**Kick-off memo: tracked remote control lawn mower**

Councils, orchard owners and grounds contractors mow banks where nobody should walk beside a machine. They want a battery-driven, radio-controlled mower on tracks, driven from a safe distance.

**Volume and price:** 300 a year, middle price class. We are a sheet-metal and welding shop with a saw and lathes. There is money for two or three moulds at most and none for press tools.

**Size and mass**
- Passes a 1,000 mm gate; at most 1,100 mm long for the van.
- At most 550 mm high with any handle folded, for low branches.
- At most 125 kg. One person swaps the battery, at most 18 kg, without tools.

**Work**
- 550 mm cut, height set from the transmitter over at least 25 to 60 mm, with an even cut across the width.
- 3 km/h; climbs and holds on 30 degrees, also with the power off.
- Mean ground pressure under 10 kPa, so that wet turf is not rutted.
- Two hours of ordinary mowing per charge. The system voltage is 48 V, to suit customers' chargers.

**Safety**
- Blade tips stay below 96.5 m/s.
- The blade stands still within 3 s of a stop command or a lost signal.
- Stones must be kept from flying out; bumps must not drive the blade into the soil.

**Knocks and handling**
- Backing into a post: 850 N anywhere along the rear.
- A hand leaning on the front edge: 200 N.
- The battery snatched up by its handle: 300 N.

**Environment:** rain, wet grass, dust, and a hose after work. Owners do their own repairs, so wheels, tracks and blade must come off with ordinary tools.

The designer's answer:

## What a 30 degree bank asks for

I size the drive at the mass limit. On 30 degrees, 125 kg pulls downhill with 125 × 9.81 × 0.5 = 613 N. Rolling resistance at a tenth of the load on the ground adds 106 N. A 14-tooth sprocket on 50 mm pitch has a pitch radius of 111 mm, so each side needs 719 × 0.111 / 2 = 40 N m.

Two tracks 120 mm wide, lying on the ground for 550 mm, spread 1,226 N over 0.132 m². That is 9.3 kPa.

## Where the deck and the battery go

A deck ahead of the tracks would cut right up to a wall. But the deck is 630 mm long and the tracks about 870 mm, so the machine would be 1,500 mm long against a limit of 1,100. The deck therefore hangs between the tracks. The price is an uncut strip of about 180 mm beside a wall.

The battery stands 283 mm tall. Above the cutter motor, whose brake ends 293 mm over the floor, it would reach 576 mm. Laid flat it would take the electronics' place. It stands in the nose instead, where it helps to balance the two gear motors at the tail.

## Tube frame and track plates

Rails of 30 × 50 × 2 mm S235 tube are mitred to matching end beams. At 300 a year, saw, jig and welding need no costly tools. Two outriggers a side carry a 6 mm S355 track plate on the track's centreline, with a wheel disc on each side of it.

Axles held only at the rail would reach 92 mm to the track's middle. From the central plate, the bearing's middle is 23.5 mm away. With 613 N on one disc, the 15 mm axle sees 14.4 N m, or about 43 MPa. On the long arm it would be 170 MPa.

The twenty discs make 6,000 a year, which pays for a mould. They are PBT-GF30, which takes up hardly any water and so keeps its grip on the bearing. The PA6-GF30 sprocket takes the second mould: its 14 mm wide teeth are cored from the back. The axles are turned from C45. There are no springs, so the ride is hard.

## Track drive

Each bought gear motor gives 40 N m at 75 rpm, and 100 N m at peak. Speed is 75 × 14 × 0.05 = 52.5 m/min, or 3.15 km/h. At peak the track pulls 900 N, 38 mm outside the gearbox's outer bearing. With bearings 34 mm apart, that bearing carries 900 × 72 / 34 = 1.9 kN plus its shares of the belt's pre-tension and the gears' tooth force, against a 6005's static rating of about 6.5 kN. The 2 N m motor brake holds 80 N m through the 40:1 gearbox, before losses, against 34 N m from the slope.

## Keeping the cut level while it moves

A deck hinged 500 mm from the blade would tilt almost 6 degrees over 50 mm of lift, and one blade tip would cut 55 mm lower than the other. Four equal 120 mm links on two cross shafts keep it level. They swing 12 degrees each way and give cuts from 20 to 70 mm.

One cylinder on the centreline would run into the cutter motor, so one stands on each side. The deck, about 20 kg, needs 24 N m; two 1,500 N cylinders on these arms give 350 N m. Their screws lock themselves. The cylinder pins lie in curved slots, so skids can lift the deck over a hump by about 41 mm from the lowest cut. At the highest cut only 5 mm remains before the ribs meet the cross tube.

## Blade speed and stones

At 275 mm radius, 96.5 m/s means 3,350 rpm. I govern the motor to 3,200 rpm, or 92 m/s. A winding that gives 6 N m there, or 2 kW, would reach 4,500 rpm unloaded and ungoverned, or 129 m/s, so the limit cannot rest on the controller. The motor is therefore wound for at most 3,300 rpm, or 95 m/s, unloaded and warm on a full pack's 15 × 3.65 = 54.8 V, and its controller has no field weakening. The price is power: at 48 V it turns at no more than 2,900 rpm unloaded, and gives its 6 N m at 2,500 rpm, or 1.57 kW.

The blade is 42CrMo4, hardened, and clamped between a friction washer and a disc spring. It should slip near 70 N m when it strikes a root. Skirts and rubber front flap reach 10 mm below the blade, and the rear lip 4 mm.

## Shell, bumper and battery well

The shell is 1.2 mm sheet, folded and welded. The nose is different: below the battery opening, a strip 130 mm deep spans 488 mm between the sides. Taken as a plain beam, it sees 24.4 N m under a 200 N hand, or about 280 MPa in 2 mm sheet and 780 MPa in 1.2 mm. So the nose is 2 mm S355.

The bumper is 30 × 30 × 2 tube. With 850 N at a tip, 170 mm outside the bracket, it sees about 80 MPa. Its brackets bolt to the tail beam and the motor plates.

The pack drops past flared ends and between bevelled rubber buffers onto a rubber pad, and a spring latch holds it.

## Power and stopping

Motors at rated load draw 2,860 W, or 60 A; the pack gives 120 A lasting. The main path is rated 150 A, with 16 mm² leads, a fuse on the cells and a contactor. A lost signal, a controller fault, the power button or a tilt past 35 degrees drops the contactor, and all three brakes close by springs. Cables to the cutter motor hang in slack runs that follow the deck.

## Assembly and repair

The welded, coated chassis takes axles and inner discs first, then the lift linkage while the holes in the side plates are open. Gear motors, sprockets, tracks and outer discs follow. Then come deck, cylinders, cradle and electronics. The drives are tried before the blade goes on; shell, covers, bumper and pack finish the machine.

An outer disc comes off by its own nut. Once the idler's inner axle nut is loosened, an M10 screw slackens the track, and one bolt frees the blade.

## Check against the brief

- **Width, length, height:** met; 906 mm over the bumper tips, 989 mm, and about 480 mm with the handle folded.
- **Mass:** to be tested. The pieces add up to about 110 kg, 15 kg under the limit.
- **Battery swap:** no tools needed; about 15.5 kg, to be weighed.
- **Cut width:** met, 550 mm across the blade tips. The blade is 547 mm long and 60 mm wide; at 546 mm it would cut only 549 mm.
- **Cutting height, level cut:** met, 20 to 70 mm. This uses the cylinders' whole 50 mm stroke, so the limits need care in setting.
- **Speed:** met, 3.15 km/h.
- **Climb and hold:** to be tested. At 125 kg the climb takes all of the rated 40 N m, and the tipping angle is estimated near 40 degrees backward. The brakes hold with the power off, but the tracks then need a grip of tan 30° = 0.58 on wet turf, which isn't shown yet.
- **Ground pressure:** met, 9.3 kPa at 125 kg.
- **Voltage:** met, 48 V.
- **Running time:** to be tested; 1,920 Wh at an estimated 800 W gives 2.4 hours.
- **Tip speed:** met. Even ungoverned, a full pack cannot turn the blade past 3,300 rpm, and 345.6 rad/s × 0.275 m makes 95 m/s. Whether 1.57 kW is enough in thick grass is to be tested.
- **Blade stop:** to be tested; 4 N m should take 2.4 s, and the delays of receiver, contactor and brake must fit in the other 0.6 s.
- **Stones, bumps:** to be tested. Float is least at the highest cut.
- **Rear knock:** to be tested. The tube sees about 80 MPa, but the brackets and their bolts are not worked out.
- **Hand on the nose:** to be tested. The plain beam leaves a thin margin, and the shell's sides end about 83 mm behind the front edge. How the plate bends over their ends has to be worked out before release.
- **Battery handle:** to be tested; eight M4 lid screws share 300 N, 38 N each.
- **Rain and hose:** to be tested. The shell is open below, so the electrics rely on their own seals.
- **Repairs:** outer wheel discs, tracks and blade come off with spanners and hex keys. The road wheels' inner axle ends stand only 20 mm from the deck's skirts, so changing an inner disc is to be tested.
- **Moulds:** met, two.
- **Price class:** not costed.

design.py (build123d, millimetres) builds the pieces and their assembly, and ends with product, the parts list, where each made piece names the folder of its shop programs. Its other words: bodies: what moves as one, the first standing still; joins: how the copies of a body hold; joints: a tree, each at 0 in the pose drawn; loops: pins that close a linkage; couples: gears, screws, belts and cables; rolls: how it runs on the floor; cables: drawn only; order: each copy with the way it comes from, and how far; show: about six seconds of the product at work; along: threaded on before the wire is fixed; yearly: how many are made in a year; spec: the ratings, loads, sizes and flows of such a product; drives: what moves each axis; tools: tool points with their payload. Part 1 of 4:

FILE: design.py
"""Tracked radio-controlled slope mower, 48 V, 550 mm cut. The nose points to -y; the right track lies at -x."""

import math
from functools import cache

from build123d import *


SIDES = (-1, 1)  # right, left
UP = (Align.CENTER, Align.CENTER, Align.MIN)
DOWN = (Align.CENTER, Align.CENTER, Align.MAX)
PLATE = 6  # track plates, motor plates and all of the lift's linkage
CLEAR = {3: 3.4, 4: 4.5, 5: 5.5, 6: 6.6, 8: 9, 10: 11, 12: 13.5}  # clearance holes, ISO 273 medium
PITCH = {3: 0.5, 4: 0.7, 5: 0.8, 6: 1, 8: 1.25, 10: 1.5, 12: 1.75}
CLINCH = {3: (4.2, 6.3, 1.5), 4: (5.4, 7.9, 2), 5: (6.4, 8.7, 2)}  # hole, body, height
BLIND_NUT_L, BLIND_NUT_DEPTH = 11.2, 9  # closed at the far end
RIVET_NUT = {6: (9, 13, 15.5, 6.5), 8: (11, 16, 18, 8)}  # hole, head, length, thread
RIVET_NUT_HEAD = 1.5
WASHER_T = 1.6  # ISO 7089 M6

# Rubber tracks, sold as 120 x 50 x 40; the pitch holds at the cords, in the middle of the belt
TRACK_X, TRACK_W, TRACK_PITCH, TRACK_LINKS = 365, 120, 50, 40
BELT_T, TREAD_H = 8, 8
CORD = BELT_T / 2
TREAD_W, TREAD_MIDDLE, TREAD_SWEEP, TREAD_GAP, TREAD_EDGE = 11, 40, 15, 56, 3
HORN_X, HORN_FOOT, HORN_H, HORN_TIP_X, HORN_TIP = 12, (7, 24), 22, 11, (3, 5)
DRIVE_LUG_L, DRIVE_LUG_H = 17, 12
TRACK_BOW_R = 435  # the stiff belt bows out between the last wheel and the sprocket, and its cords then measure 2000

# Wheels
WHEEL_D, WHEEL_W, WHEEL_GAP = 120, 20, 34
WHEEL_Z = TREAD_H + BELT_T + WHEEL_D / 2
IDLER = (-275, WHEEL_Z)
ROAD_WHEELS = [(-106, WHEEL_Z), (96, WHEEL_Z), (275, WHEEL_Z)]
ROLLER = (42, 276)
AXLES = [IDLER, *ROAD_WHEELS, ROLLER]
WHEEL_RIM_R, WHEEL_HUB_R, WHEEL_DISH, WHEEL_WALL, WHEEL_RIBS = 50, 31, 6, 3.5, 8
WHEEL_LIP_Z, WHEEL_LIP_D, WHEEL_BOSS_D, WHEEL_LEAD_IN, WHEEL_CHAMFER = 4, 29, 43, 0.8, 2
BEARING_BORE, BEARING_D, BEARING_W, BEARING_RING = 15, 35, 11, 21.4  # 6202-2RS
BEARING_SEAT = BEARING_D - 0.1
CIRCLIP_GROOVE, CIRCLIP_SLOT, CIRCLIP_T = 37, 1.6, 1.5  # DIN 472
SPACER_D, SPACER_NOSE_D, SPACER_FOOT, SPACER_BORE = 26, 21, 5, 15.2
SPACER_L = WHEEL_GAP / 2 + WHEEL_LIP_Z - PLATE / 2
CAP_D, CAP_T, CAP_STEP_D, CAP_STEP, CAP_BORE = 30, 3, 20, 4, 12.5
BEARING_OUT = WHEEL_GAP / 2 + WHEEL_LIP_Z + BEARING_W  # from the track's middle to a bearing's outer face
AXLE_D, AXLE_BODY, AXLE_L, AXLE_M = BEARING_BORE - 0.03, 2 * BEARING_OUT - 2, 114, 12
AXLE_RELIEF_D, AXLE_RELIEF = 9.4, 4
AXLE_KEY, AXLE_KEY_DEPTH, AXLE_PILOT_D, AXLE_PILOT_DEPTH = 6, 6, 6.2, 8  # the hexagon socket in its outer end
AXLE_HOLE = 15.3

# Tensioner; jam nut and screw head lie in the open, between the idler's rim and the first wheel's
TENSION_SPARE, TENSION_SCREW_L, SLIDER_T, SLIDER_L, SLIDER_R = 14, 70, 5, 20, 10
TENSION_BLOCK, TENSION_BLOCK_L, TENSION_BLOCK_Y = 30, 12, -222
TENSION_WINDOW_Y, TENSION_WINDOW_H = -129, 44

# Sprocket and hub
SPROCKET = (398, 238)
TEETH, DRUM_R, DRUM_IN_R = 14, 78, 64
SPROCKET_R = TEETH * TRACK_PITCH / (2 * math.pi) - CORD  # the belt rides on the tips, with its cords on the pitch circle
TOOTH_T, TOOTH_ROOT, TOOTH_TIP, SPROCKET_WALL = 14, 26, 14, 4
DRUM_FACE, WEB_FACE = 22, 15  # outward from the track's middle
SPROCKET_RIB = 2
HUB_D, HUB_PCD, HUB_BOLTS, HUB_BOLT_ANGLE = 122, 96, 4, 25
BOSS_D, BOSS_L, BOSS_SPIGOT, BOSS_GROOVE = 42, 44, 36, 2.5  # welded in a groove on the outside, and dressed
SPROCKET_BORE = BOSS_D + 0.2  # the boss centres the sprocket
SLEEVE_D, SLEEVE_BORE = 18, 12.5
SHAFT_D, KEY_W, KEY_L, KEY_IN_SHAFT, KEY_IN_HUB = 20, 6, 32, 3.5, 2.8  # DIN 6885 A

# Main frame
RAIL_W, RAIL_H, TUBE, TUBE_WALL, TUBE_R = 30, 50, 30, 2, 3
FRAME_X, FRAME_FRONT, FRAME_REAR, FRAME_TOP = 273, -315, 520, 236
FRAME_IN, RAIL_X, RAIL_Z = FRAME_X - RAIL_W, FRAME_X - RAIL_W / 2, FRAME_TOP - RAIL_H / 2
FRAME_Y = (FRAME_FRONT + FRAME_REAR) / 2
SEAT_Z = FRAME_TOP + RIVET_NUT_HEAD  # covers and trays sit on the rivet nuts' heads
CROSS_Y, STRINGER_X = 185, 150
STRINGER_FRONT, STRINGER_REAR = FRAME_FRONT + RAIL_W, CROSS_Y - TUBE / 2
OUTRIGGER_YS, OUTRIGGER_HOLE = (-45, 250), (RAIL_W + 0.4, RAIL_H + 0.4)  # they pass through the track plates and end flush
OUTRIGGER_L = TRACK_X + PLATE / 2 - FRAME_X
GUSSET_T, GUSSET_DROP = 4, 85
TRACK_PLATE_NOSE, TRACK_PLATE_EDGE, TRACK_PLATE_CHORD = 29, 24, 13  # round the axles, and under the tensioner
TRACK_PLATE_KNEE = (-98, 216)  # ahead of it the upper edge lies under the way to the shell's front screw
TRACK_PLATE_WINDOWS = [[(-18, 96), (160, 96), (140, 202), (18, 202), (18, 148), (-18, 138)], [(198, 96), (256, 96), (244, 172), (198, 172)], [(-160, 116), (-88, 116), (-88, 170)]]
ACCESS_D = 18  # holes that let a reamer or a driver through a plate
JIG_D, HANGER_JIG, MOTOR_PLATE_JIG = 6, 13, 45  # two pins locate each plate on its rail while it is tacked
MOTOR_PLATE_R, MOTOR_PLATE_RISE = 95, 38
SHROUD_R, SHROUD_T, SHROUD_W, SHROUD_ANGLE = 90, 1.5, 27, 230

# Bumper
BUMPER_X, BUMPER_Y, BUMPER_Z, BUMPER_TIP, BUMPER_SWEEP = 373, 606, 282, 82, 12
BRACKET_T, BRACKET_FOOT, BUMPER_FOOT_BOLT = 4, 30, (260, 200)
BRACKET_X = FRAME_X + PLATE + BRACKET_T
BUMPER_EAR, BUMPER_EAR_R = (548, BUMPER_Z), 13  # a knock goes straight into the motor plates

# Shell
SHELL_T, SHELL_R = 1.2, 1.5
ROOF_Z, ROOF_FRONT, ROOF_REAR, ROOF_HALF = 430, -23, 222, 264
SHOULDER_TAPER = 0.075  # the shoulders fall at 45 degrees and close in toward the tail
NOSE_ANGLE, NOSE_L, NOSE_WING, NOSE_CORNER = 28, 408, 181, 170
NOSE_T, NOSE_SEAM = 2, 0.7  # the nose overhangs, and is thicker than the rest
TAIL_CREST, TAIL_KNEE, TAIL_CHIN = (505, 390), (551, 332), (551, 264)
TAIL_HALF, TAIL_TAB_TOP, TAIL_TAB_BOTTOM = 225, 242, 218
TAIL_SCREW_XS, TAIL_SCREW_Z = (-180, 0, 180), 226
SHOULDER_EDGE = [(360, 381), (145, 388), (22, 381), (-56, 350)]  # y, z of the arch over the track
SIDE_X, SIDE_FRONT, SIDE_FOOT_END = 244, -300, 295
SIDE_PIN_Y, SIDE_PIN_SLOT = -200, (11, 14)  # the foot drops over a screw's head
SIDE_SCREW_YS, SIDE_TAB_W, SIDE_TAB_EDGE = (-120, 160), 26, 11  # tabs turned down over the rails
MOTOR_ARCH_R = 58
WELL_HALF, WELL_FROM, WELL_TO = 104, 66, 278  # the battery opening, down the nose plate
BUTTON_AT, SOCKET_AT = (-152, 119), (165, 128)  # x, and down the nose plate
BUTTON_D, BUTTON_HEAD, BUTTON_STROKE = 22, 26, 2
SOCKET_W, SOCKET_L, SOCKET_SCREWS = 40, 20, 56
HATCH_Y, HATCH_W, HATCH_L, HATCH_T, HATCH_LAP, HATCH_INSET = 100, 298, 174, 2, 22, 11
HATCH_SCREWS = (HATCH_W - 2 * HATCH_INSET, HATCH_L - 2 * HATCH_INSET)
GASKET_T, GASKET_W, HATCH_GAP = 3, 8, 2  # soft foam, squeezed by a third; thick washers set the gap

# Side covers
COVER_X, COVER_T, COVER_R = 418, 1.5, 2.5
COVER_TOP, COVER_BOTTOM, COVER_LIP, COVER_FOLD = 281, 100, 25, 35
COVER_SLANT, COVER_SLANT_AT = 31.5, (-130, 195)
SCALLOP_R, ROLLER_SCALLOP, SPROCKET_SCALLOP = 79, (36, 272, 79), (413, 226, 141)
COVER_SCREWS = [(176, 160), (-9, 171), (-191, 121)]
COVER_RESTS = [(224, 219), (124, 217), (-88, 198)]  # standoffs without a screw, which back the cover against a push
STANDOFF_D, STANDOFF_SPIGOT, STANDOFF_THREAD = 12, 8, 14
STANDOFF_L = COVER_X - COVER_T - TRACK_X - PLATE / 2

# Battery pack
PACK_W, PACK_L, PACK_Y, PACK_TOP, PACK_T, PACK_R = 194, 172, -174, 437, 1.2, 1.5
CRADLE_Z, CRADLE_T, CRADLE_GAP, PAD_T = 149, 2, 10.5, 3
CRADLE_HALF, CRADLE_END = PACK_W / 2 + CRADLE_GAP + CRADLE_T, PACK_L / 2 + CRADLE_GAP
CRADLE_SCREW_YS, CRADLE_WINDOW = (-235, -113), (130, 110)
END_T, END_TOP, END_FLARE, END_FLARE_ANGLE, END_INSET, END_TAB, END_TAB_X = 1.5, 265, 18, 30, 4, 20, 60
BUFFER_L, BUFFER_H, BUFFER_T, BUFFER_LEAD, BUFFER_LAND = 80, 70, 10, 22, 1
LATCH_AT, LATCH_Z, LATCH_M, LATCH_PIN, LATCH_CATCH, LATCH_STROKE = 66, 170, 12, 6, 4.5, 6  # ahead of the pack's middle, on its left
CUP_D, CUP_SPIGOT, CUP_BORE, CUP_L, CUP_DEPTH = 13, 11, 8, 6, 5
PACK_Z = CRADLE_Z + CRADLE_T + PAD_T
LID_T, LID_DEPTH, LID_SCREW_DROP, LID_PLAY = 2, 21, 14, 0.3
LID_SEAL_T, LID_SEAL_W, LID_SEAL_GAP = 4, 7, 2.8  # foam, squeezed by 30%
LID_SCREW_X, LID_SCREW_Y = 48, 44
CELLS, CELL_T, CELL_W, CELL_H = 15, 12, 160, 230  # 40 Ah iron phosphate
FOAM_T, BMS, BMS_Y, BMS_SCREWS = 8, (130, 60, 10), -10, (118, 48)
TAP_SOCKET, TAP_AT = (43, 6, 7), (-30, -70)  # on the busbar board, about the cells' middle
LID_PAD, LID_PAD_X = (100, 40, 12), 75
PACK_FUSE_AT, PACK_FUSE_SCREWS = (-30, 38), 62  # on the cells, about their middle
GLAND_XS, GLAND_Y, GLAND_D, GLAND_H, GLAND_TURN = (22, 60), -104, 16, 22, -35
HANDLE_Y, HANDLE_PLATE, HANDLE_SPAN, HANDLE_REACH, HANDLE_ANGLE, HANDLE_RESTS = PACK_Y, (104, 38, 1.5), 88, 58, 40, (24, 176)
HANDLE_WIRE, HANDLE_GRIP, HANDLE_PIVOT, HANDLE_SCREWS = 6, 14, 7, (60, 26)
GAUGE_Y, GAUGE, GAUGE_HOLE = -232, (64, 30, 3), (58, 26)

# Track gear motors, along their output shafts from the mounting face
MOTOR_FACE_X = FRAME_X + PLATE
MOTOR_OFFSET, MOTOR_D, MOTOR_L, GEAR_RATIO = 50, 100, 105, 40
GEARBOX_R, GEARBOX_HEAD_R, GEARBOX_L, GEARBOX_NOSE, GEARBOX_EAR = 66, 52, 50, 61, 10
GEARBOX_BOLTS = [(side * across, up) for across, up in ((45, -70), (72, 40)) for side in SIDES]
HUB_FACE = TRACK_X + WEB_FACE + PLATE - MOTOR_FACE_X
OUTPUT_SHOULDER, OUTPUT_THREAD = HUB_FACE - BOSS_L, 18
KEY_MIDDLE = OUTPUT_SHOULDER + 4 + KEY_L / 2
TRACK_BRAKE, BRAKE_BORE = (76, 32), 10  # diameter and length

# Deck and blade
DECK_T, DECK_R, DECK_HALF, DECK_FRONT, DECK_REAR, DECK_TOP = 2, 2, 288, -245, 385, 115
DECK_SKIRT, DECK_LIP, DECK_REAR_LIP = 55, 27, 49  # skirts, flap and rear lip all reach below the blade
BLADE_Y = DECK_REAR - DECK_HALF  # as far from the front opening as the deck allows
SKID_T, SKID_W, SKID_FRONT, SKID_REAR, SKID_TOE, SKID_ANGLE = 3, 10, -195, 345, 22, 30
CHANNEL_W, CHANNEL_H, CHANNEL_WINDOW, CHANNEL_WINDOW_X, RIB_WAIST = 150, 32, (90, 110), 130, 20
DRAIN_W, DRAIN_H, DRAIN_R, DRAIN_PITCH = 30, 10, 5, 112  # notches in the ribs' feet let water out of the motor channel's corners
FLAP_T, FLAP_H, FLAP_W, STRIP_T, STRIP_H = 5, 47, 568, 5, 16
FLAP_SCREW_XS, FLAP_SCREW_DROP = (-250, -125, 0, 125, 250), 16
CUTTER_D, CUTTER_L, CUTTER_FLANGE, CUTTER_BOLTS, CUTTER_PILOT, CUTTER_BRAKE = 120, 140, 132, 104, 70, (87, 32)
CUTTER_Z = DECK_TOP + DECK_T
CUT_HIGH, CUT_LOW, CUT_WIDTH = 70, 20, 550
BLADE_W, BLADE_T, BLADE_BORE, BLADE_EDGE, BLADE_BEVEL, BLADE_LAND = 60, 4, 31, 150, 30, 0.5
WING_L, WING_W, WING_FOLD, WING_ANGLE, WING_R, WING_RELIEF_R = 110, 20, 18, 25, 10, 6
FRICTION_T, SPRING_D, SPRING_T, SPRING_FITTED = 2, 63, 2.5, 3  # DIN 2093 B 63, 4.25 free: 6.9 kN, and the blade slips at 70 N m
ADAPTER_D, ADAPTER_FLANGE, ADAPTER_BOSS, ADAPTER_L, ADAPTER_PILOT = 70, 8, 38, 32, BLADE_BORE - 0.15
ADAPTER_PILOT_L, ADAPTER_Z = FRICTION_T + BLADE_T + SPRING_FITTED, CUT_HIGH + BLADE_T + FRICTION_T
BLADE_WASHER_D, BLADE_WASHER_T, BLADE_WASHER_DOME, BLADE_WASHER_SPIGOT, BLADE_WASHER_BORE = 40, 5, (5, 3), (19.8, 5), 10.5
COUNTERSINK_D = 22.4  # ISO 10642 M10
CUTTER_SHOULDER = CUTTER_Z - ADAPTER_Z - ADAPTER_L  # below the motor's flange
CUTTER_SHAFT_L, CUTTER_KEY_L = 35, 25

# Deck lift, drawn fully raised
LINK_L, TIE_ARM, SHAFT_YS, SHAFT_Z = 120, 90, (-45, 315), 165
CROSS_SHAFT_D, CROSS_SHAFT_END_D, CROSS_SHAFT_FLAT = 18, 16, 6
LIFT_ANGLE = math.degrees(math.asin((CUT_HIGH - CUT_LOW) / 2 / LINK_L))
FLOAT_ANGLE = 20  # the deck hangs on the cylinders, and rides up over a hump by 41 mm, or until its ribs meet the cross tube
CYLINDER_X, CYLINDER_CLOSED, CYLINDER_STROKE, FORK_GAP, CYLINDER_PIN = 190, 155, 50, 21, 6
PIVOT_D, PIVOT_L, PIVOT_M, BUSH_D, BUSH_L, BUSH_FLANGE, END_PLAY = 10, 10, 8, 12, 9, 1, 0.5
EYE_R, CRANK_HUB_R, TIE_BAR_W = 11, 17, 14
WELD_NUT, WELD_NUT_H = 14, 6.5  # DIN 928 M8
CRANK_X = CYLINDER_X + (FORK_GAP + PLATE) / 2
CHEEK_X = CYLINDER_X - (FORK_GAP + PLATE) / 2
CRANK_SEAT, CHEEK_SEAT = CRANK_X - PLATE / 2, CHEEK_X - PLATE / 2  # a cross shaft's shoulders, and the ends of its flats
BESIDE = PLATE + BUSH_FLANGE + END_PLAY  # from a crank's middle to that of the link beside it
CROSS_SHAFT_L = 2 * (FRAME_IN - PLATE - BUSH_FLANGE - END_PLAY)
CLEVIS_L = FORK_GAP + 2 * PLATE + 0.5  # under the head, to the groove

# Electronics tray and what it carries
TRAY_T, TRAY_R, TRAY_HALF, TRAY_FRONT, TRAY_REAR, TRAY_TOP, TRAY_FOOT = 2, 2, 135, -40, 280, 312, 27
TRAY_LEG_END, TRAY_SCREW_YS = 146, (-15, 120)
TRACK_DRIVER, TRACK_DRIVER_AT, TRACK_SOCKETS = (176, 76, 40), (0, 216), 7
CUTTER_DRIVER, CUTTER_DRIVER_AT, CUTTER_SOCKETS = (120, 78, 40), (-56, 1), 3
PHASE_PLUG, SIGNAL_PLUG = (30, 24, 42), (16, 18, 28)  # angled down, clear of the pack's way
CONVERTER, CONVERTER_AT = (60, 56, 28), (60, -2)
CONTACTOR_AT, CONTACTOR_SCREWS = (48, 110), 58  # under the hatch, as are the fuse, the shell's plug and the board's box
FUSE_AT, FUSE, FUSE_SCREWS = (52, 52), (24, 14, 30), 36
SHELL_SOCKET, SHELL_SOCKET_AT, SHELL_PLUG_L, SHELL_PLUG_NOSE = (40, 48, 25), (105, 112), 44, 14
SHELL_SEAL, SHELL_SEAL_GROOVE = (1.5, 1.5), 1.2
PRECHARGE, PRECHARGE_AT, PRECHARGE_SCREWS = (48, 16, 16), (48, 160), 60
TILT, TILT_AT, TILT_SCREWS = (30, 24, 22), (-116, 200), 42
TIES, TIE_HOLE, TIE_LOOP = {"signal": (-116, 270), "aerial": (116, 270)}, 6.5, 6
RECEIVER, RECEIVER_AT = (24, 42, 13), (116, 218)
BOARD, BOARD_AT, BOARD_SCREWS, BOARD_LIFT = (90, 100, 1.6), (-66, 106), (80, 90), 8
BOX, BOX_WALL, BOX_LID, BOX_SCREWS, BOX_GASKET, BOX_NOTCH = (122, 122, 47), 3, 8, (110, 110), 0.8, 12
DRIVER_EAR, DRIVER_BASE, POST_H = 12, 3, 22
BOARD_PLUGS = {"supply": (0, 42), "left cylinder": (22, 42), "right cylinder": (-22, 42), "cutter brake": (38, 8), "tilt switch": (-38, 8),
               "contactor": (38, -10), "receiver": (38, -28), "track controller": (-38, -20), "cutter controller": (-14, -43)}


def polar(radius, degrees, centre=(0, 0)):
    return centre[0] + radius * math.cos(math.radians(degrees)), centre[1] + radius * math.sin(math.radians(degrees))


def at(origin, way=(0, 0, 1), across=None):
    """A place with its z along way and its x along across."""
    return Location(Plane(origin, x_dir=across or ((0, 1, 0) if abs(way[0]) > 0.9 else (1, 0, 0)), z_dir=way))


def outward(side, x, yz):
    """A place x out from the centre plane on that side, with its z outward and its y up."""
    return at((side * x, *yz), (side, 0, 0), (0, side, 0))


def upright(x, yz=(0, 0), turn=0, thickness=PLATE):
    """The place of a flat plate that stands lengthwise with its middle at x."""
    return at((x - thickness / 2, *yz), (1, 0, 0)) * Rot(0, 0, turn)


def grid(size, centre=(0, 0)):
    return [(centre[0] + i * size[0] / 2, centre[1] + j * size[1] / 2) for i in SIDES for j in SIDES]


def outline(points, radius=0):
    """A polygon, with one corner radius, or with a radius as the third value of a point."""
    with BuildSketch(mode=Mode.PRIVATE) as shape:
        corners = [tuple(p)[:2] for p in points]
        turning = sum(a[0] * b[1] - a[1] * b[0] for a, b in zip(corners, corners[1:] + corners[:1]))
        Polygon(*corners[:: 1 if turning > 0 else -1], align=None)
        for p in points:
            if r := (p[2] if len(p) > 2 else radius):
                fillet(shape.vertices().sort_by_distance((p[0], p[1], 0))[0], r)
    return shape.sketch


def link(a, ra, b, rb):
    """Two circles and the tangents between them."""
    way = math.degrees(math.atan2(b[1] - a[1], b[0] - a[0]))
    spread = math.degrees(math.acos((ra - rb) / math.dist(a, b)))
    with BuildSketch(mode=Mode.PRIVATE) as shape:
        with BuildLine():
            Line(polar(ra, way - spread, a), polar(rb, way - spread, b))
            ThreePointArc(polar(rb, way - spread, b), polar(rb, way, b), polar(rb, way + spread, b))
            Line(polar(rb, way + spread, b), polar(ra, way + spread, a))
            ThreePointArc(polar(ra, way + spread, a), polar(ra, way + 180, a), polar(ra, way - spread, a))
        make_face()
    return shape.sketch


def turned(points, mode=Mode.ADD):
    """Revolves a half section, given as (radius, z), about z."""
    revolve(Plane.XZ * outline(points), Axis.Z, mode=mode)


def setback(angle, t, r):
    """From a fold's outer corner to the start of its radius."""
    return (r + t) * math.tan(math.radians(abs(angle)) / 2)


def fold(plane, start, end, angle, t, r):
    """Adds a bend along an edge of the sheet that lies on plane, t thick; a positive angle folds up.
    Gives the plane of the flange, which grows to the left of the edge: x along the edge from start, y outward."""
    a, b = plane.from_local_coords(start), plane.from_local_coords(end)
    edge = Plane(a, x_dir=b - a, z_dir=plane.z_dir)
    axis = Axis(edge.from_local_coords((0, 0, t + r if angle > 0 else -r)), edge.x_dir * math.copysign(1, angle))
    revolve(Face(Wire.make_polygon([a, b, b + edge.z_dir * t, a + edge.z_dir * t])), axis, abs(angle))
    turn = Axis((0, 0, 0), axis.direction)
    return Plane(axis.position + (a - axis.position).rotate(turn, abs(angle)), x_dir=edge.x_dir.rotate(turn, abs(angle)), z_dir=edge.z_dir.rotate(turn, abs(angle)))


def flange(plane, start, end, angle, t, r, length, corner=0):
    """A bend and a plain flange, length being its flat part."""
    face, width = fold(plane, start, end, angle, t, r), math.dist(start, end)
    extrude(face * outline([(0, 0), (width, 0), (width, length, corner), (0, length, corner)]), t)
    return face


def pierce(plane, points, d, t):
    """Round holes through the sheet on plane, at points of the piece or of that plane."""
    spots = [plane.to_local_coords(Vector(p)) if len(p) == 3 else Vector(p) for p in points]
    with Locations(*[plane * Pos(p.X, p.Y, t / 2) for p in spots]):
        Cylinder(d / 2, t + 0.2, mode=Mode.SUBTRACT)


def box_section(w, h):
    with BuildSketch(mode=Mode.PRIVATE) as section:
        RectangleRounded(w, h, TUBE_R)
        RectangleRounded(w - 2 * TUBE_WALL, h - 2 * TUBE_WALL, TUBE_R - TUBE_WALL, mode=Mode.SUBTRACT)
    return section.sketch


def tube(length, w, h, start=0, end=0):
    """Adds a tube along x about the origin, length on its axis; a mitre shortens its -y side by that angle."""
    extrude(Plane.YZ * box_section(w, h), length / 2 + w, both=True)
    for way, mitre in ((-1, start), (1, end)):
        split(bisect_by=Plane((way * length / 2, 0, 0), z_dir=(*polar(1, -mitre if way > 0 else 180 + mitre), 0)), keep=Keep.BOTTOM)


def shell_half(y, z):
    """Half the shell's width on the plane of its shoulders."""
    return ROOF_HALF - SHOULDER_TAPER * (y - ROOF_FRONT) + ROOF_Z - z


def on_nose(x, down):
    """A place on the outside of the nose plate, its z square to the plate."""
    return Pos(0, ROOF_FRONT, ROOF_Z) * Rot(NOSE_ANGLE, 0, 0) * Pos(x, -down, 0)


def on_crank(shaft_y, radius, angle):
    """y and z of a hole in a raised crank: at 180 degrees its link, at 90 its upright arm."""
    return polar(radius, angle - LIFT_ANGLE, (shaft_y, SHAFT_Z))


WING = polar(NOSE_WING, 180 + NOSE_ANGLE, (ROOF_FRONT, ROOF_Z))
TAIL_TAB_Y = FRAME_REAR + RIVET_NUT_HEAD + SHELL_T
TAIL = [(ROOF_REAR, ROOF_Z), TAIL_CREST, TAIL_KNEE, TAIL_CHIN, (TAIL_TAB_Y, TAIL_TAB_TOP), (TAIL_TAB_Y, TAIL_TAB_BOTTOM)]
DECK_PINS = [on_crank(y, LINK_L, 180) for y in SHAFT_YS]
TIE_PINS = [on_crank(y, TIE_ARM, 90) for y in SHAFT_YS]
ROD_PIN = on_crank(SHAFT_YS[0], LINK_L, 90)
CYLINDER_PIVOT = (ROD_PIN[0] + CYLINDER_CLOSED, ROD_PIN[1])
RIB_X, TIE_X = CRANK_X - BESIDE, CRANK_X + BESIDE
MOTOR_AXIS = (SPROCKET[0], SPROCKET[1] + MOTOR_OFFSET)
HANGER_JIG_YS = [y + side * HANGER_JIG for y in SHAFT_YS for side in SIDES]
MOTOR_PLATE_JIG_YS = [SPROCKET[0] + side * MOTOR_PLATE_JIG for side in SIDES]
HUB_BOLT_SPOTS = [polar(HUB_PCD / 2, HUB_BOLT_ANGLE + k * 360 / HUB_BOLTS) for k in range(HUB_BOLTS)]


def driver_holes(size):
    return grid((size[0] + DRIVER_EAR, size[1] - 2 * DRIVER_EAR))


def on_tray(spot, turn=0):
    return Pos(*spot, TRAY_TOP) * Rot(0, 0, turn)


TRAY_UNITS = {  # place, and screw holes
    "Track controller": (on_tray(TRACK_DRIVER_AT), driver_holes(TRACK_DRIVER)),
    "Cutter controller": (on_tray(CUTTER_DRIVER_AT, 180), driver_holes(CUTTER_DRIVER)),
    "Converter": (on_tray(CONVERTER_AT), [(side * (CONVERTER[0] + DRIVER_EAR) / 2, 0) for side in SIDES]),
    "Contactor": (on_tray(CONTACTOR_AT, 90), [(side * CONTACTOR_SCREWS / 2, 0) for side in SIDES]),
    "Control fuse": (on_tray(FUSE_AT, 180), [(side * FUSE_SCREWS / 2, 0) for side in SIDES]),
    "Precharge resistor": (on_tray(PRECHARGE_AT), [(side * PRECHARGE_SCREWS / 2, 0) for side in SIDES]),
    "Tilt switch": (on_tray(TILT_AT, 90), [(side * TILT_SCREWS / 2, 0) for side in SIDES]),
    "Shell socket": (on_tray(SHELL_SOCKET_AT), [(side * (SHELL_SOCKET[0] / 2 - 6), SHELL_SOCKET[1] / 2 + DRIVER_EAR / 2) for side in SIDES]),
}
PACK_FUSE_HOLES = [(PACK_FUSE_AT[0] + side * PACK_FUSE_SCREWS / 2, PACK_FUSE_AT[1]) for side in SIDES]
TRAY_HOLES = [tuple((place * Pos(*hole)).position)[:2] for place, holes in TRAY_UNITS.values() for hole in holes]


# ---------------------------------------------------------------- chassis


def make_frame_rail():
    """Its +y wall is the outer one."""
    along = lambda ys: [(y - FRAME_Y, 0) for y in ys]
    outer, inner = Plane.XZ.offset(-RAIL_W / 2), Plane.XZ.offset(RAIL_W / 2 - TUBE_WALL)
    with BuildPart() as rail:
        tube(FRAME_REAR - FRAME_FRONT - RAIL_W, RAIL_W, RAIL_H, 45, 45)
        with Locations(*along([SIDE_PIN_Y])):  # a rivet nut above, a drain below
            Cylinder(RIVET_NUT[6][0] / 2, RAIL_H, mode=Mode.SUBTRACT)
        pierce(outer, along(SIDE_SCREW_YS), RIVET_NUT[6][0], TUBE_WALL)
        pierce(outer, along(MOTOR_PLATE_JIG_YS), JIG_D, TUBE_WALL)
        pierce(inner, along(HANGER_JIG_YS), JIG_D, TUBE_WALL)
    return rail.part


def make_nose_beam():
    with BuildPart() as beam:
        tube(2 * RAIL_X, RAIL_W, RAIL_H, 45, 45)
    return beam.part


def make_tail_beam():
    with BuildPart() as beam:
        tube(2 * RAIL_X, RAIL_W, RAIL_H, 45, 45)
        wall = Plane.XZ.offset(-RAIL_W / 2)
        pierce(wall, [(x, TAIL_SCREW_Z - RAIL_Z) for x in TAIL_SCREW_XS], RIVET_NUT[6][0], TUBE_WALL)
        pierce(wall, [(side * BUMPER_FOOT_BOLT[0], BUMPER_FOOT_BOLT[1] - RAIL_Z) for side in SIDES], RIVET_NUT[8][0], TUBE_WALL)
    return beam.part


def make_cross_tube():
    with BuildPart() as cross:
        tube(2 * FRAME_IN, TUBE, TUBE)
    return cross.part


def make_stringer():
    with BuildPart() as stringer:
        tube(STRINGER_REAR - STRINGER_FRONT, TUBE, TUBE)
        spots = [(y - (STRINGER_FRONT + STRINGER_REAR) / 2, 0) for y in CRADLE_SCREW_YS + TRAY_SCREW_YS]
        pierce(Plane.XY.offset(TUBE / 2 - TUBE_WALL), spots, RIVET_NUT[6][0], TUBE_WALL)
    return stringer.part


def make_outrigger():
    """As deep as the rail, so that its top and bottom walls run on into the rail's own."""
    with BuildPart() as outrigger:
        tube(OUTRIGGER_L, RAIL_W, RAIL_H)
    return outrigger.part


def make_outrigger_gusset():
    """Laps the front outrigger and props the track plate against a side blow on the idler; about the outrigger's middle, x outward."""
    start, end, edge = 6 - OUTRIGGER_L / 2, OUTRIGGER_L / 2 - PLATE, TUBE / 2 - TUBE_R - 1
    with BuildPart() as gusset:
        extrude(outline([(start, edge, 3), (end, edge), (end, -GUSSET_DROP), (end - 8, -GUSSET_DROP, 6), (start, -edge, 6)]), GUSSET_T)
    return gusset.part


def make_track_plate():
    """Carries the five axles of one side; x runs toward the tail, y is the height over the floor."""
    (idler, _), (last, _), (front, rear) = IDLER, ROAD_WHEELS[-1], OUTRIGGER_YS
    nose, tail, top = idler - TRACK_PLATE_NOSE, last + TRACK_PLATE_EDGE, FRAME_TOP + 8
    deep, low, high = WHEEL_Z - TENSION_WINDOW_H / 2 - TRACK_PLATE_CHORD, WHEEL_Z - TRACK_PLATE_EDGE, WHEEL_Z + TRACK_PLATE_NOSE
    with BuildPart() as plate:
        with BuildSketch():
            add(outline([
                (nose, deep, 28), (TENSION_WINDOW_Y + 10, deep, 80), (front - 15, low, 80), (tail, low, 22), (tail, high, 40), (rear + 26, top, 12),
                (ROLLER[0] + 42, top, 25), (ROLLER[0] + 18, ROLLER[1] + 22, 16), (ROLLER[0] - 18, ROLLER[1] + 22, 16), (ROLLER[0] - 42, top, 25),
                (front - 26, top, 20), (*TRACK_PLATE_KNEE, 40), (idler + 20, high + 2, 60), (nose, high - 4, 22)]))
            for window in TRACK_PLATE_WINDOWS:
                add(outline(window, 10), mode=Mode.SUBTRACT)
            with Locations(*[(y, RAIL_Z) for y in OUTRIGGER_YS]):
                RectangleRounded(*OUTRIGGER_HOLE, TUBE_R, mode=Mode.SUBTRACT)
            with Locations((SHAFT_YS[0], SHAFT_Z), (SIDE_SCREW_YS[1], RAIL_Z)):
                Circle(ACCESS_D / 2, mode=Mode.SUBTRACT)
            with Locations(*AXLES[1:]):
                Circle(AXLE_HOLE / 2, mode=Mode.SUBTRACT)
            with Locations(*COVER_SCREWS, *COVER_RESTS):
                Circle(STANDOFF_SPIGOT / 2 + 0.1, mode=Mode.SUBTRACT)
            with Locations(((idler - TENSION_SPARE + TENSION_BLOCK_Y) / 2, WHEEL_Z)):  # the idler's slot
                SlotCenterToCenter(TENSION_BLOCK_Y - idler + TENSION_SPARE, AXLE_HOLE, mode=Mode.SUBTRACT)
            with Locations((TENSION_BLOCK_Y, WHEEL_Z)):  # room for the tension block, its screw and a spanner
                Rectangle(2 * TENSION_BLOCK_L, TENSION_BLOCK + 0.4, align=(Align.MIN, Align.CENTER), mode=Mode.SUBTRACT)
            with Locations((TENSION_BLOCK_Y + TENSION_BLOCK_L, WHEEL_Z)):
                RectangleRounded(TENSION_WINDOW_Y - TENSION_BLOCK_Y - TENSION_BLOCK_L, TENSION_WINDOW_H, 5, align=(Align.MIN, Align.CENTER), mode=Mode.SUBTRACT)
        extrude(amount=PLATE)
    return plate.part


def make_tension_block():
    with BuildPart() as block:
        Box(TENSION_BLOCK, TENSION_BLOCK, TENSION_BLOCK_L, align=UP)
        Hole(10 / 2)
    return block.part


def make_tension_slider():
    """Lies in the idler's slot between collar and spacer, and hands the screw's push to the axle; about the axle."""
    with BuildPart() as slider:
        with BuildSketch():
            add(outline([(0, 0.3 - AXLE_HOLE / 2), (SLIDER_L, 0.3 - AXLE_HOLE / 2, 1), (SLIDER_L, AXLE_HOLE / 2 - 0.3, 1), (0, AXLE_HOLE / 2 - 0.3)]))
            with Locations((BEARING_BORE / 2 - SLIDER_R, 0)):
                Circle(SLIDER_R, mode=Mode.SUBTRACT)
        extrude(amount=SLIDER_T)
    return slider.part


def make_cover_standoff():
    r, spigot, hole = STANDOFF_D / 2, STANDOFF_SPIGOT / 2, STANDOFF_L - STANDOFF_THREAD
    with BuildPart() as standoff:
        turned([(0, 1 - PLATE), (spigot - 0.5, 1 - PLATE), (spigot, 1.5 - PLATE), (spigot, 0), (r, 0), (r, STANDOFF_L - 0.5), (r - 0.5, STANDOFF_L),
                (3, STANDOFF_L), (3, hole), (2.5, hole), (2.5, hole - 4), (0, hole - 5.5)])
    return standoff.part


def make_motor_plate():
    """About the sprocket's axis, x toward the tail."""
    bumper = (BUMPER_EAR[0] - SPROCKET[0], BUMPER_EAR[1] - SPROCKET[1])
    with BuildPart() as plate:
        with BuildSketch():
            add(link((MOTOR_PLATE_R - 25, bumper[1]), 24, bumper, BUMPER_EAR_R))
            for ear in GEARBOX_BOLTS[:2]:
                add(link((0, MOTOR_PLATE_RISE), MOTOR_PLATE_R, ear, 14))
            with Locations((0, GEARBOX_BOLTS[0][1])):
                Rectangle(2 * GEARBOX_BOLTS[1][0], 28)
            with Locations((0, MOTOR_OFFSET)):
                Circle(MOTOR_D / 2 + 0.4, mode=Mode.SUBTRACT)
            with Locations(*GEARBOX_BOLTS, bumper):
                Circle(CLEAR[8] / 2, mode=Mode.SUBTRACT)
            with Locations((TIE_PINS[1][0] - SPROCKET[0], TIE_PINS[1][1] - SPROCKET[1])):
                Circle(ACCESS_D / 2, mode=Mode.SUBTRACT)
            with Locations(*[(y - SPROCKET[0], RAIL_Z - SPROCKET[1]) for y in MOTOR_PLATE_JIG_YS]):
                Circle(JIG_D / 2, mode=Mode.SUBTRACT)
        extrude(amount=PLATE)
    return plate.part


def make_motor_shroud():
    """A rolled band on the motor plate that closes the gap to the shell; about the plate's middle, open toward -y."""
    with BuildPart() as shroud:
        with BuildSketch(Plane.XZ.rotated((0, 0, 90 - SHROUD_ANGLE / 2))):
            with Locations((SHROUD_R, 0)):
                Rectangle(SHROUD_T, SHROUD_W, align=(Align.MAX, Align.MIN))
        revolve(axis=Axis.Z, revolution_arc=SHROUD_ANGLE)
    return shroud.part


def make_shaft_hanger():
    top = FRAME_TOP - 12 - SHAFT_Z
    with BuildPart() as hanger:
        with BuildSketch():
            add(outline([(-16, -15, 12), (16, -15, 12), (26, top, 3), (-26, top, 3)]))
            Circle(BUSH_D / 2, mode=Mode.SUBTRACT)
            with Locations(*[(side * HANGER_JIG, RAIL_Z - SHAFT_Z) for side in SIDES]):
                Circle(JIG_D / 2, mode=Mode.SUBTRACT)
        extrude(amount=PLATE)
    return hanger.part


def make_cylinder_lug():
    """About the cylinder's rear pin; its foot stands on the cross tube."""
    foot, drop = CROSS_Y - CYLINDER_PIVOT[0], FRAME_TOP - CYLINDER_PIVOT[1]
    with BuildPart() as lug:
        with BuildSketch():
            add(outline([(foot - 12, drop), (foot + 12, drop), (foot + 12, drop + 22, 20), (6, 11, 10), (-11, 11, 10), (-11, -7, 10)]))
            Circle(CYLINDER_PIN / 2 + 0.1, mode=Mode.SUBTRACT)
        extrude(amount=PLATE)
    return lug.part


# ---------------------------------------------------------------- bumper

BUMPER_MITRE = TUBE / 2 * math.tan(math.radians(BUMPER_SWEEP / 2))
BUMPER_L, TIP_L = 2 * (BUMPER_X - BUMPER_MITRE), BUMPER_TIP - BUMPER_MITRE


def make_bumper_bar():
    with BuildPart() as bar:
        tube(BUMPER_L, TUBE, TUBE, BUMPER_SWEEP / 2, BUMPER_SWEEP / 2)
    return bar.part


def make_bumper_tip():
    with BuildPart() as tip:
        tube(TIP_L, TUBE, TUBE, BUMPER_SWEEP / 2)
    return tip.part


def make_left_bumper_bracket():
    """The web lies on z = 0, with x toward the tail from the foot's face and y up from the frame's underside."""
    t, bottom = BRACKET_T, FRAME_TOP - RAIL_H
    reach, rise = BUMPER_Y - TUBE - FRAME_REAR - RIVET_NUT_HEAD, BUMPER_Z - bottom
    ear, (x, z) = BUMPER_EAR[0] - FRAME_REAR - RIVET_NUT_HEAD, BUMPER_FOOT_BOLT
    with BuildPart() as bracket:
        extrude(outline([(2 * t, 0), (2 * t + 12, 0, 10), (reach, rise - 18, 10), (reach, rise + BUMPER_EAR_R), (ear - BUMPER_EAR_R, rise + BUMPER_EAR_R, 10),
                         (ear - BUMPER_EAR_R, RAIL_H, 3), (2 * t, RAIL_H)]), t)
        pierce(Plane.XY, [(ear, rise)], CLEAR[8] + 1, t)
        foot = flange(Plane.XY, (2 * t, 0), (2 * t, RAIL_H), -90, t, t, BRACKET_FOOT, 4)
        pierce(foot, [(0, z - bottom, x - BRACKET_X + t)], CLEAR[8] + 1, t)
    return bracket.part


def make_right_bumper_bracket():
    with BuildPart() as bracket:
        add(make_left_bumper_bracket())
        mirror(about=Plane.XY, mode=Mode.REPLACE)
    return bracket.part


# ---------------------------------------------------------------- running gear


def make_wheel_disc():
    """z runs outward from its hollow back; the bearing's seat, its lip and the circlip's groove are turned after moulding."""
    r, w, wall, web = WHEEL_D / 2, WHEEL_W, WHEEL_WALL, WHEEL_W - WHEEL_DISH
    rim, hub, seat, groove = WHEEL_RIM_R, WHEEL_HUB_R, BEARING_SEAT / 2, WHEEL_LIP_Z + BEARING_W
    with BuildPart() as hollow:  # cored out from the back, between ribs
        turned([(WHEEL_BOSS_D / 2, 0), (r - wall + 0.1, 0), (r - wall - 0.2, w - wall, 1), (rim + wall - 0.2, w - wall, 1), (rim + wall - 1, web - wall, 1),
                (hub - wall, web - wall, 1), (hub - wall - 1, w - wall, 1), (WHEEL_BOSS_D / 2 + 0.3, w - wall, 1)])
        with BuildSketch(Plane.XY.offset(WHEEL_CHAMFER)):  # the ribs stand back, so that the horns meet the rim alone
            with PolarLocations(r / 2, WHEEL_RIBS):
                Rectangle(r - 12, 1.8)
        extrude(amount=w, taper=-0.7, mode=Mode.SUBTRACT)
    with BuildPart() as disc:
        turned([(WHEEL_LIP_D / 2, 0), (r - WHEEL_CHAMFER, 0), (r, WHEEL_CHAMFER), (r - 0.25, w, 2), (rim, w, 1), (rim - 1, web, 1), (hub + 1, web, 1), (hub, w, 1),
                (seat + WHEEL_LEAD_IN, w), (seat, w - WHEEL_LEAD_IN), (seat, WHEEL_LIP_Z), (WHEEL_LIP_D / 2, WHEEL_LIP_Z)])
        add(hollow.part, mode=Mode.SUBTRACT)
        with Locations((0, 0, groove)):
            Cylinder(CIRCLIP_GROOVE / 2, CIRCLIP_SLOT, align=UP, mode=Mode.SUBTRACT)
    return disc.part


def spacer_flank(z=0):
    """From a wide foot, which bridges the idler's slot, to a nose that bears on the inner ring alone."""
    r, nose = SPACER_D / 2, SPACER_NOSE_D / 2
    return [(r, z), (r, z + SPACER_FOOT), (nose, z + SPACER_FOOT + r - nose), (nose, z + SPACER_L - 0.4), (nose - 0.4, z + SPACER_L)]


def make_wheel_axle():
    """z runs outward. The inner nut draws its collar against the track plate, so the outer disc comes off by itself."""
    r, m, body, end, neck = AXLE_D / 2, AXLE_M / 2, AXLE_BODY / 2, AXLE_L / 2, AXLE_RELIEF_D / 2
    half = [(r, body - 0.6), (r - 0.6, body), (neck, body), (neck, body + AXLE_RELIEF), (m, body + AXLE_RELIEF), (m, end - 1.2), (m - 1.2, end), (0, end)]
    pilot, floor = AXLE_PILOT_D / 2, end - AXLE_PILOT_DEPTH
    with BuildPart() as axle:
        turned([(x, -z) for x, z in reversed(half)] + [(r, PLATE / 2), *spacer_flank(PLATE / 2), (r, PLATE / 2 + SPACER_L)] + half[:-1] + [(pilot, end), (pilot, floor), (0, floor - 0.6 * pilot)])
        socket(AXLE_KEY, end, AXLE_KEY_DEPTH)
    return axle.part


def make_wheel_spacer():
    with BuildPart() as spacer:
        turned([(SPACER_BORE / 2, 0), *spacer_flank(), (SPACER_BORE / 2, SPACER_L)])
    return spacer.part


def make_axle_cap():
    """Its step bears on the inner ring alone, and its flange shields the seal."""
    r, step, bore, top = CAP_D / 2, CAP_STEP_D / 2, CAP_BORE / 2, CAP_STEP + CAP_T
    with BuildPart() as cap:
        turned([(bore, 0), (step - 0.4, 0), (step, 0.4), (step, CAP_STEP), (r, CAP_STEP), (r, top), (bore, top)])
    return cap.part

def make_sprocket():
    """z runs outward from the track's middle."""
    back, wall, web = -TOOTH_T / 2, SPROCKET_WALL, WEB_FACE - SPROCKET_WALL
    tip = math.sqrt(SPROCKET_R**2 - (TOOTH_TIP / 2 - 2) ** 2) - 0.1
    tooth = outline([(DRUM_R - 4, -TOOTH_ROOT / 2), (tip, -TOOTH_TIP / 2, 3), (tip, TOOTH_TIP / 2, 3), (DRUM_R - 4, TOOTH_ROOT / 2)])
    core = outline([(DRUM_R - 8, wall - 1.3 - TOOTH_ROOT / 2), (tip - wall, wall - 0.8 - TOOTH_TIP / 2), (tip - wall, TOOTH_TIP / 2 - wall + 0.8), (DRUM_R - 8, TOOTH_ROOT / 2 - wall + 1.3)], 1.5)
    with BuildPart() as sprocket:
        turned([(SPROCKET_BORE / 2, web), (DRUM_IN_R, web, 1), (DRUM_IN_R + 0.5, back), (DRUM_IN_R + wall - 1, back), (DRUM_IN_R + wall - 0.4, DRUM_FACE - wall, 1),
                (DRUM_R - wall - 0.4, DRUM_FACE - wall, 1), (DRUM_R - wall, back), (DRUM_R, back), (DRUM_R - 0.5, DRUM_FACE, 2.5), (DRUM_IN_R, DRUM_FACE, 1.5), (DRUM_IN_R - 1, WEB_FACE, 1), (SPROCKET_BORE / 2 + 0.1, WEB_FACE)])
        for k in range(TEETH):
            face = Plane.XY.offset(back).rotated((0, 0, k * 360 / TEETH))
            extrude(face * tooth, TOOTH_T, taper=1)
            extrude(face * core, TOOTH_T - wall, taper=1, mode=Mode.SUBTRACT)  # cored from the back
        turned([(DRUM_IN_R + wall, back), (DRUM_R - wall, back), (DRUM_R - wall - 0.4 * (web - back) / (DRUM_FACE - wall - back), web), (DRUM_IN_R + wall, web)], Mode.SUBTRACT)
        with BuildSketch(Plane.XY.offset(back)):  # a rib from the inner ring to each flank of each tooth
            with PolarLocations((DRUM_IN_R + DRUM_R) / 2 - 1, TEETH):
                with GridLocations(0, TOOTH_ROOT - wall, 1, 2):
                    Rectangle(DRUM_R - DRUM_IN_R - 2.5, SPROCKET_RIB)
        extrude(amount=DRUM_FACE - wall + 1 - back, taper=-0.55)
        with Locations(*[(x, y, WEB_FACE) for x, y in HUB_BOLT_SPOTS]):
            Hole(SLEEVE_D / 2 + 0.05, wall)
    return sprocket.part


def make_hub_plate():
    with BuildPart() as plate:
        with BuildSketch():
            Circle(HUB_D / 2)
            Circle(BOSS_SPIGOT / 2 + 0.1, mode=Mode.SUBTRACT)
            with Locations(*HUB_BOLT_SPOTS):
                Circle(12.5 / 2, mode=Mode.SUBTRACT)
        extrude(amount=PLATE)
    return plate.part


def keyway(length):
    with Locations((SHAFT_D / 4 + KEY_IN_HUB / 2, 0, 0)):
        Box(SHAFT_D / 2 + KEY_IN_HUB, KEY_W, 2 * length, mode=Mode.SUBTRACT)


def make_hub_boss():
    r, spigot, bore, step = BOSS_D / 2, BOSS_SPIGOT / 2, SHAFT_D / 2, BOSS_L - PLATE
    with BuildPart() as boss:
        turned([(bore, 0.5), (bore + 0.5, 0), (r - 1, 0), (r, 1), (r, step), (spigot, step), (spigot, BOSS_L - BOSS_GROOVE), (spigot - BOSS_GROOVE, BOSS_L), (bore, BOSS_L)])
        keyway(BOSS_L)
    return boss.part


def make_sprocket_sleeve():  # takes the bolt's preload off the nylon
    with BuildPart() as sleeve:
        Cylinder(SLEEVE_D / 2, SPROCKET_WALL, align=UP)
        Hole(SLEEVE_BORE / 2)
    return sleeve.part


@cache
def track_path(out=0):
    """The belt's inner face, or a line so far out from it, from the idler along the floor; x toward the tail, y up."""
    wheels = [(IDLER, WHEEL_D / 2), (ROAD_WHEELS[-1], WHEEL_D / 2), (SPROCKET, SPROCKET_R), (ROLLER, WHEEL_D / 2)]
    spans = list(zip(wheels, wheels[1:] + wheels[:1]))
    bearing = lambda a, b: math.degrees(math.atan2(b[1] - a[1], b[0] - a[0]))
    arc = lambda centre, r, start, end: Edge.make_three_point_arc(*[polar(r + out, start + (end - start) % 360 * k / 2, centre) for k in range(3)])
    normals = [[bearing(a, b) - math.degrees(math.acos((ra - rb) / math.dist(a, b)))] * 2 for (a, ra), (b, rb) in spans]
    (a, ra), (b, rb) = spans[1]
    near, far, across = TRACK_BOW_R - ra, TRACK_BOW_R - rb, math.dist(a, b)
    bow = polar(near, bearing(a, b) + math.degrees(math.acos((near**2 + across**2 - far**2) / (2 * near * across))), a)
    normals[1] = [bearing(bow, a), bearing(bow, b)]
    edges = []
    for ((a, ra), (b, rb)), (leave, meet), (after, _) in zip(spans, normals, normals[1:] + normals[:1]):
        edges.append(Edge.make_line(polar(ra + out, leave, a), polar(rb + out, meet, b)) if leave == meet else arc(bow, TRACK_BOW_R, leave, meet))
        edges.append(arc(b, rb, meet, after))
    return edges


def on_track(links):
    """The plane of the belt's inner face so many links, along the cords, past the sprocket's rearmost tooth: x across, y along, z outward."""
    edges = track_path(CORD)
    first = edges[3].start_point() - Vector(SPROCKET)
    run = (sum(e.length for e in edges[:3]) - first.length * math.atan2(first.Y, first.X) + links * TRACK_PITCH) % (TRACK_LINKS * TRACK_PITCH)
    for edge in edges:
        if run <= edge.length:
            break
        run -= edge.length
    way = edge.tangent_at(run / edge.length)
    return Plane(edge.position_at(run / edge.length), x_dir=(0, 0, -1), z_dir=(way.Y, -way.X, 0)).offset(-CORD)


def make_track():
    edge, w, sunk = TRACK_W / 2 - TREAD_EDGE, TREAD_W / 2, 3
    slope = TREAD_SWEEP / (edge - TREAD_MIDDLE / 2)
    bar = lambda line: outline([(x, y - w) for x, y in line] + [(x, y + w) for x, y in reversed(line)])
    sweep = lambda x: (x, (abs(x) - TREAD_MIDDLE / 2) * slope - TREAD_SWEEP / 3)
    with BuildPart() as chevron:
        extrude(Plane.XY.offset(BELT_T - sunk) * bar([sweep(x) for x in (-edge, -TREAD_MIDDLE / 2, TREAD_MIDDLE / 2, edge)]), TREAD_H + sunk + 1, taper=10)
    with BuildPart() as lugs:
        for side in SIDES:
            extrude(Plane.XY.offset(BELT_T - sunk) * bar([sweep(side * x) for x in (TREAD_GAP / 2, edge)]), TREAD_H + sunk + 1, taper=10)
    with BuildPart() as horns:  # two guide horns, whose tapers steer them between the discs, and the drive lug between them
        levels = [(HORN_X, sunk, HORN_FOOT), (HORN_X, 0, HORN_FOOT), (HORN_TIP_X, -HORN_H, HORN_TIP)]
        for side in SIDES:
            extrude(Plane.XZ * outline([(side * x + way * size[0] / 2, z) for way in SIDES for x, z, size in levels[::way]]), HORN_FOOT[1], both=True)
        extrude(Plane.YZ * outline([(way * size[1] / 2, z) for way in SIDES for _, z, size in levels[::way]]), TRACK_W, both=True, mode=Mode.INTERSECT)
        extrude(Plane.YZ * outline([(-DRIVE_LUG_L / 2, sunk), (DRIVE_LUG_L / 2, sunk), (4.5, -DRIVE_LUG_H), (-4.5, -DRIVE_LUG_H)]), HORN_TIP_X, both=True)
    with BuildPart() as track:
        extrude(Face(Wire(track_path(BELT_T)), [Wire(track_path())]), TRACK_W / 2, both=True)
        add([on_track(k + shift) * feature.part for k in range(TRACK_LINKS) for feature, shift in ((chevron, 0.5), (lugs, 0), (horns, 0.5))])
        extrude(Face(Wire(track_path(BELT_T + TREAD_H))), TRACK_W, both=True, mode=Mode.INTERSECT)
    return track.part


def make_left_side_cover():
    """x toward the tail, y the height over the floor, z outward."""
    t, r, lip = COVER_T, COVER_R, COVER_LIP
    slant = lambda run: polar(run, COVER_SLANT, COVER_SLANT_AT)
    crest = slant((COVER_TOP - COVER_SLANT_AT[1]) / math.sin(math.radians(COVER_SLANT)))
    with BuildPart() as cover:
        with BuildSketch() as face:
            add(outline([slant(-150), (IDLER[0], COVER_BOTTOM), (ROAD_WHEELS[2][0] + 6, COVER_BOTTOM), (ROAD_WHEELS[2][0] + 6, COVER_TOP), crest]))
            with Locations(IDLER, *ROAD_WHEELS):
                Circle(SCALLOP_R, mode=Mode.SUBTRACT)
            for *centre, radius in (ROLLER_SCALLOP, SPROCKET_SCALLOP):
                with Locations(tuple(centre)):
                    Circle(radius, mode=Mode.SUBTRACT)
            for pair in ((IDLER, ROAD_WHEELS[0]), ROAD_WHEELS[1:]):  # the tongues between close wheels end round
                middle = (pair[0][0] + pair[1][0]) / 2
                nose = SCALLOP_R + 13
                centre = (middle, WHEEL_Z + math.sqrt(nose**2 - (pair[1][0] - middle) ** 2))
                add(outline([pair[0], pair[1], centre]), mode=Mode.SUBTRACT)
                with Locations(centre):
                    Circle(nose - SCALLOP_R)
            fillet(face.vertices().sort_by_distance((ROAD_WHEELS[2][0] + 6, WHEEL_Z + SCALLOP_R, 0))[0], 5)
            with Locations(*COVER_SCREWS):
                Circle(CLEAR[6] / 2, mode=Mode.SUBTRACT)
        extrude(amount=t)
        lips = face.edges().filter_by(GeomType.LINE).filter_by(lambda e: e.length > 40)
        for edge in lips:  # the two upper edges and the tab between the road wheels fold inward
            low = edge.center().Y < COVER_BOTTOM + 1
            ends = [tuple(v)[:2] for v in edge.vertices().sort_by(Axis.X, reverse=low)]
            flange(Plane.XY, *ends, -COVER_FOLD, t, r, lip * (0.7 if low else 1), 8)
    return cover.part


def make_right_side_cover():
    with BuildPart() as cover:
        add(make_left_side_cover())
        mirror(about=Plane.XY, mode=Mode.REPLACE)
    return cover.part


# ---------------------------------------------------------------- shell; its origin is the middle of the roof's front edge

SHELL_ORIGIN = Vector(0, ROOF_FRONT, ROOF_Z)
TAIL_SLOPES = [math.degrees(math.atan2(b[1] - a[1], b[0] - a[0])) for a, b in zip(TAIL, TAIL[1:])]
TAIL_FOLDS = [b - a for a, b in zip([0] + TAIL_SLOPES, TAIL_SLOPES)]


def make_shell_top():
    t, r = SHELL_T, SHELL_R
    back = [setback(a, t, r) if a < 0 else setback(a, 0, r) for a in TAIL_FOLDS] + [0]
    halves = [shell_half(*TAIL[0]), shell_half(*TAIL[1])] + [TAIL_HALF] * 4
    roof, roof_end = Plane.XY.offset(-t), ROOF_REAR - ROOF_FRONT - back[0]
    with BuildPart() as top:
        with BuildSketch(roof):
            add(outline([(-ROOF_HALF, 0), (ROOF_HALF, 0), (halves[0], roof_end), (-halves[0], roof_end)]))
            with Locations((0, HATCH_Y - ROOF_FRONT)):
                RectangleRounded(HATCH_W - 2 * HATCH_LAP, HATCH_L - 2 * HATCH_LAP, 10, mode=Mode.SUBTRACT)
                with Locations(*grid(HATCH_SCREWS)):
                    Circle(CLINCH[5][0] / 2, mode=Mode.SUBTRACT)
        extrude(amount=t)
        # tail facets, down to the tab on the frame
        plane, start, end = roof, (-halves[0], roof_end), (halves[0], roof_end)
        for k, angle in enumerate(TAIL_FOLDS):
            plane = fold(plane, start, end, angle, t, r)
            length = math.dist(TAIL[k], TAIL[k + 1]) - back[k] - back[k + 1]
            start, end = (halves[k] - halves[k + 1], length), (halves[k] + halves[k + 1], length)
            corner = 0 if back[k + 1] else 5
            extrude(plane * outline([(0, 0), (2 * halves[k], 0), (*end, corner), (*start, corner)]), t)
        pierce(plane, [tuple(Vector(x, TAIL_TAB_Y, TAIL_SCREW_Z) - SHELL_ORIGIN) for x in TAIL_SCREW_XS], CLEAR[6] + 1, t)
    return top.part


def make_nose_plate():
    """Its outside lies on z = 0, and it runs down the slope toward -y; a weld fills the vee between it and the roof."""
    half = [(ROOF_HALF, -NOSE_SEAM), (shell_half(*WING), -NOSE_WING), (shell_half(*WING), -NOSE_L, NOSE_CORNER)]
    with BuildPart() as nose:
        with BuildSketch():
            add(outline(half + [(-p[0], *p[1:]) for p in reversed(half)]))
            with Locations((0, -(WELL_FROM + WELL_TO) / 2)):
                RectangleRounded(2 * WELL_HALF, WELL_TO - WELL_FROM, 1.5, mode=Mode.SUBTRACT)
            with Locations((BUTTON_AT[0], -BUTTON_AT[1])):
                Circle(BUTTON_D / 2 + 0.15, mode=Mode.SUBTRACT)
            with Locations((SOCKET_AT[0], -SOCKET_AT[1])):
                RectangleRounded(SOCKET_W + 1, SOCKET_L + 1, 2, mode=Mode.SUBTRACT)
                with GridLocations(SOCKET_SCREWS, 0, 2, 1):
                    Circle(CLINCH[4][0] / 2, mode=Mode.SUBTRACT)
        extrude(amount=-NOSE_T)
    return nose.part


def shoulder_plane(side):
    """Its upper edge lies corner to corner with the top's, and the weld fills the vee; the right one is turned over."""
    normal = Vector(side, SHOULDER_TAPER, 1).normalized()
    inside = Vector(side * (ROOF_HALF + 0.2), ROOF_FRONT, ROOF_Z - SHELL_T)
    return Plane(inside + normal * SHELL_T * (side < 0), x_dir=(-side * SHOULDER_TAPER, 1, 0), z_dir=normal * side)


def make_shell_shoulder():
    plane = shoulder_plane(1)
    flat = lambda y, z: tuple(plane.to_local_coords(Vector(shell_half(y, z) + 0.2, y, z - SHELL_T)))[:2]
    upper = [WING, (ROOF_FRONT, ROOF_Z), *TAIL[:2]]
    with BuildPart() as shoulder:
        extrude(outline([flat(*p) for p in upper] + [(*flat(*p), 90) for p in SHOULDER_EDGE]), SHELL_T)
    return shoulder.part


def under_shell(points, depths):
    """The corners of a line that runs so deep inside each stretch of the shell's side profile."""
    lines = [(Vector(a), (Vector(b) - Vector(a)).normalized()) for a, b in zip(points, points[1:])]
    lines = [(a + Vector(way.Y, -way.X) * depth, way) for (a, way), depth in zip(lines, depths)]
    return [tuple(a + u * ((b - a).cross(v).Z / u.cross(v).Z))[:2] for (a, u), (b, v) in zip(lines, lines[1:])]
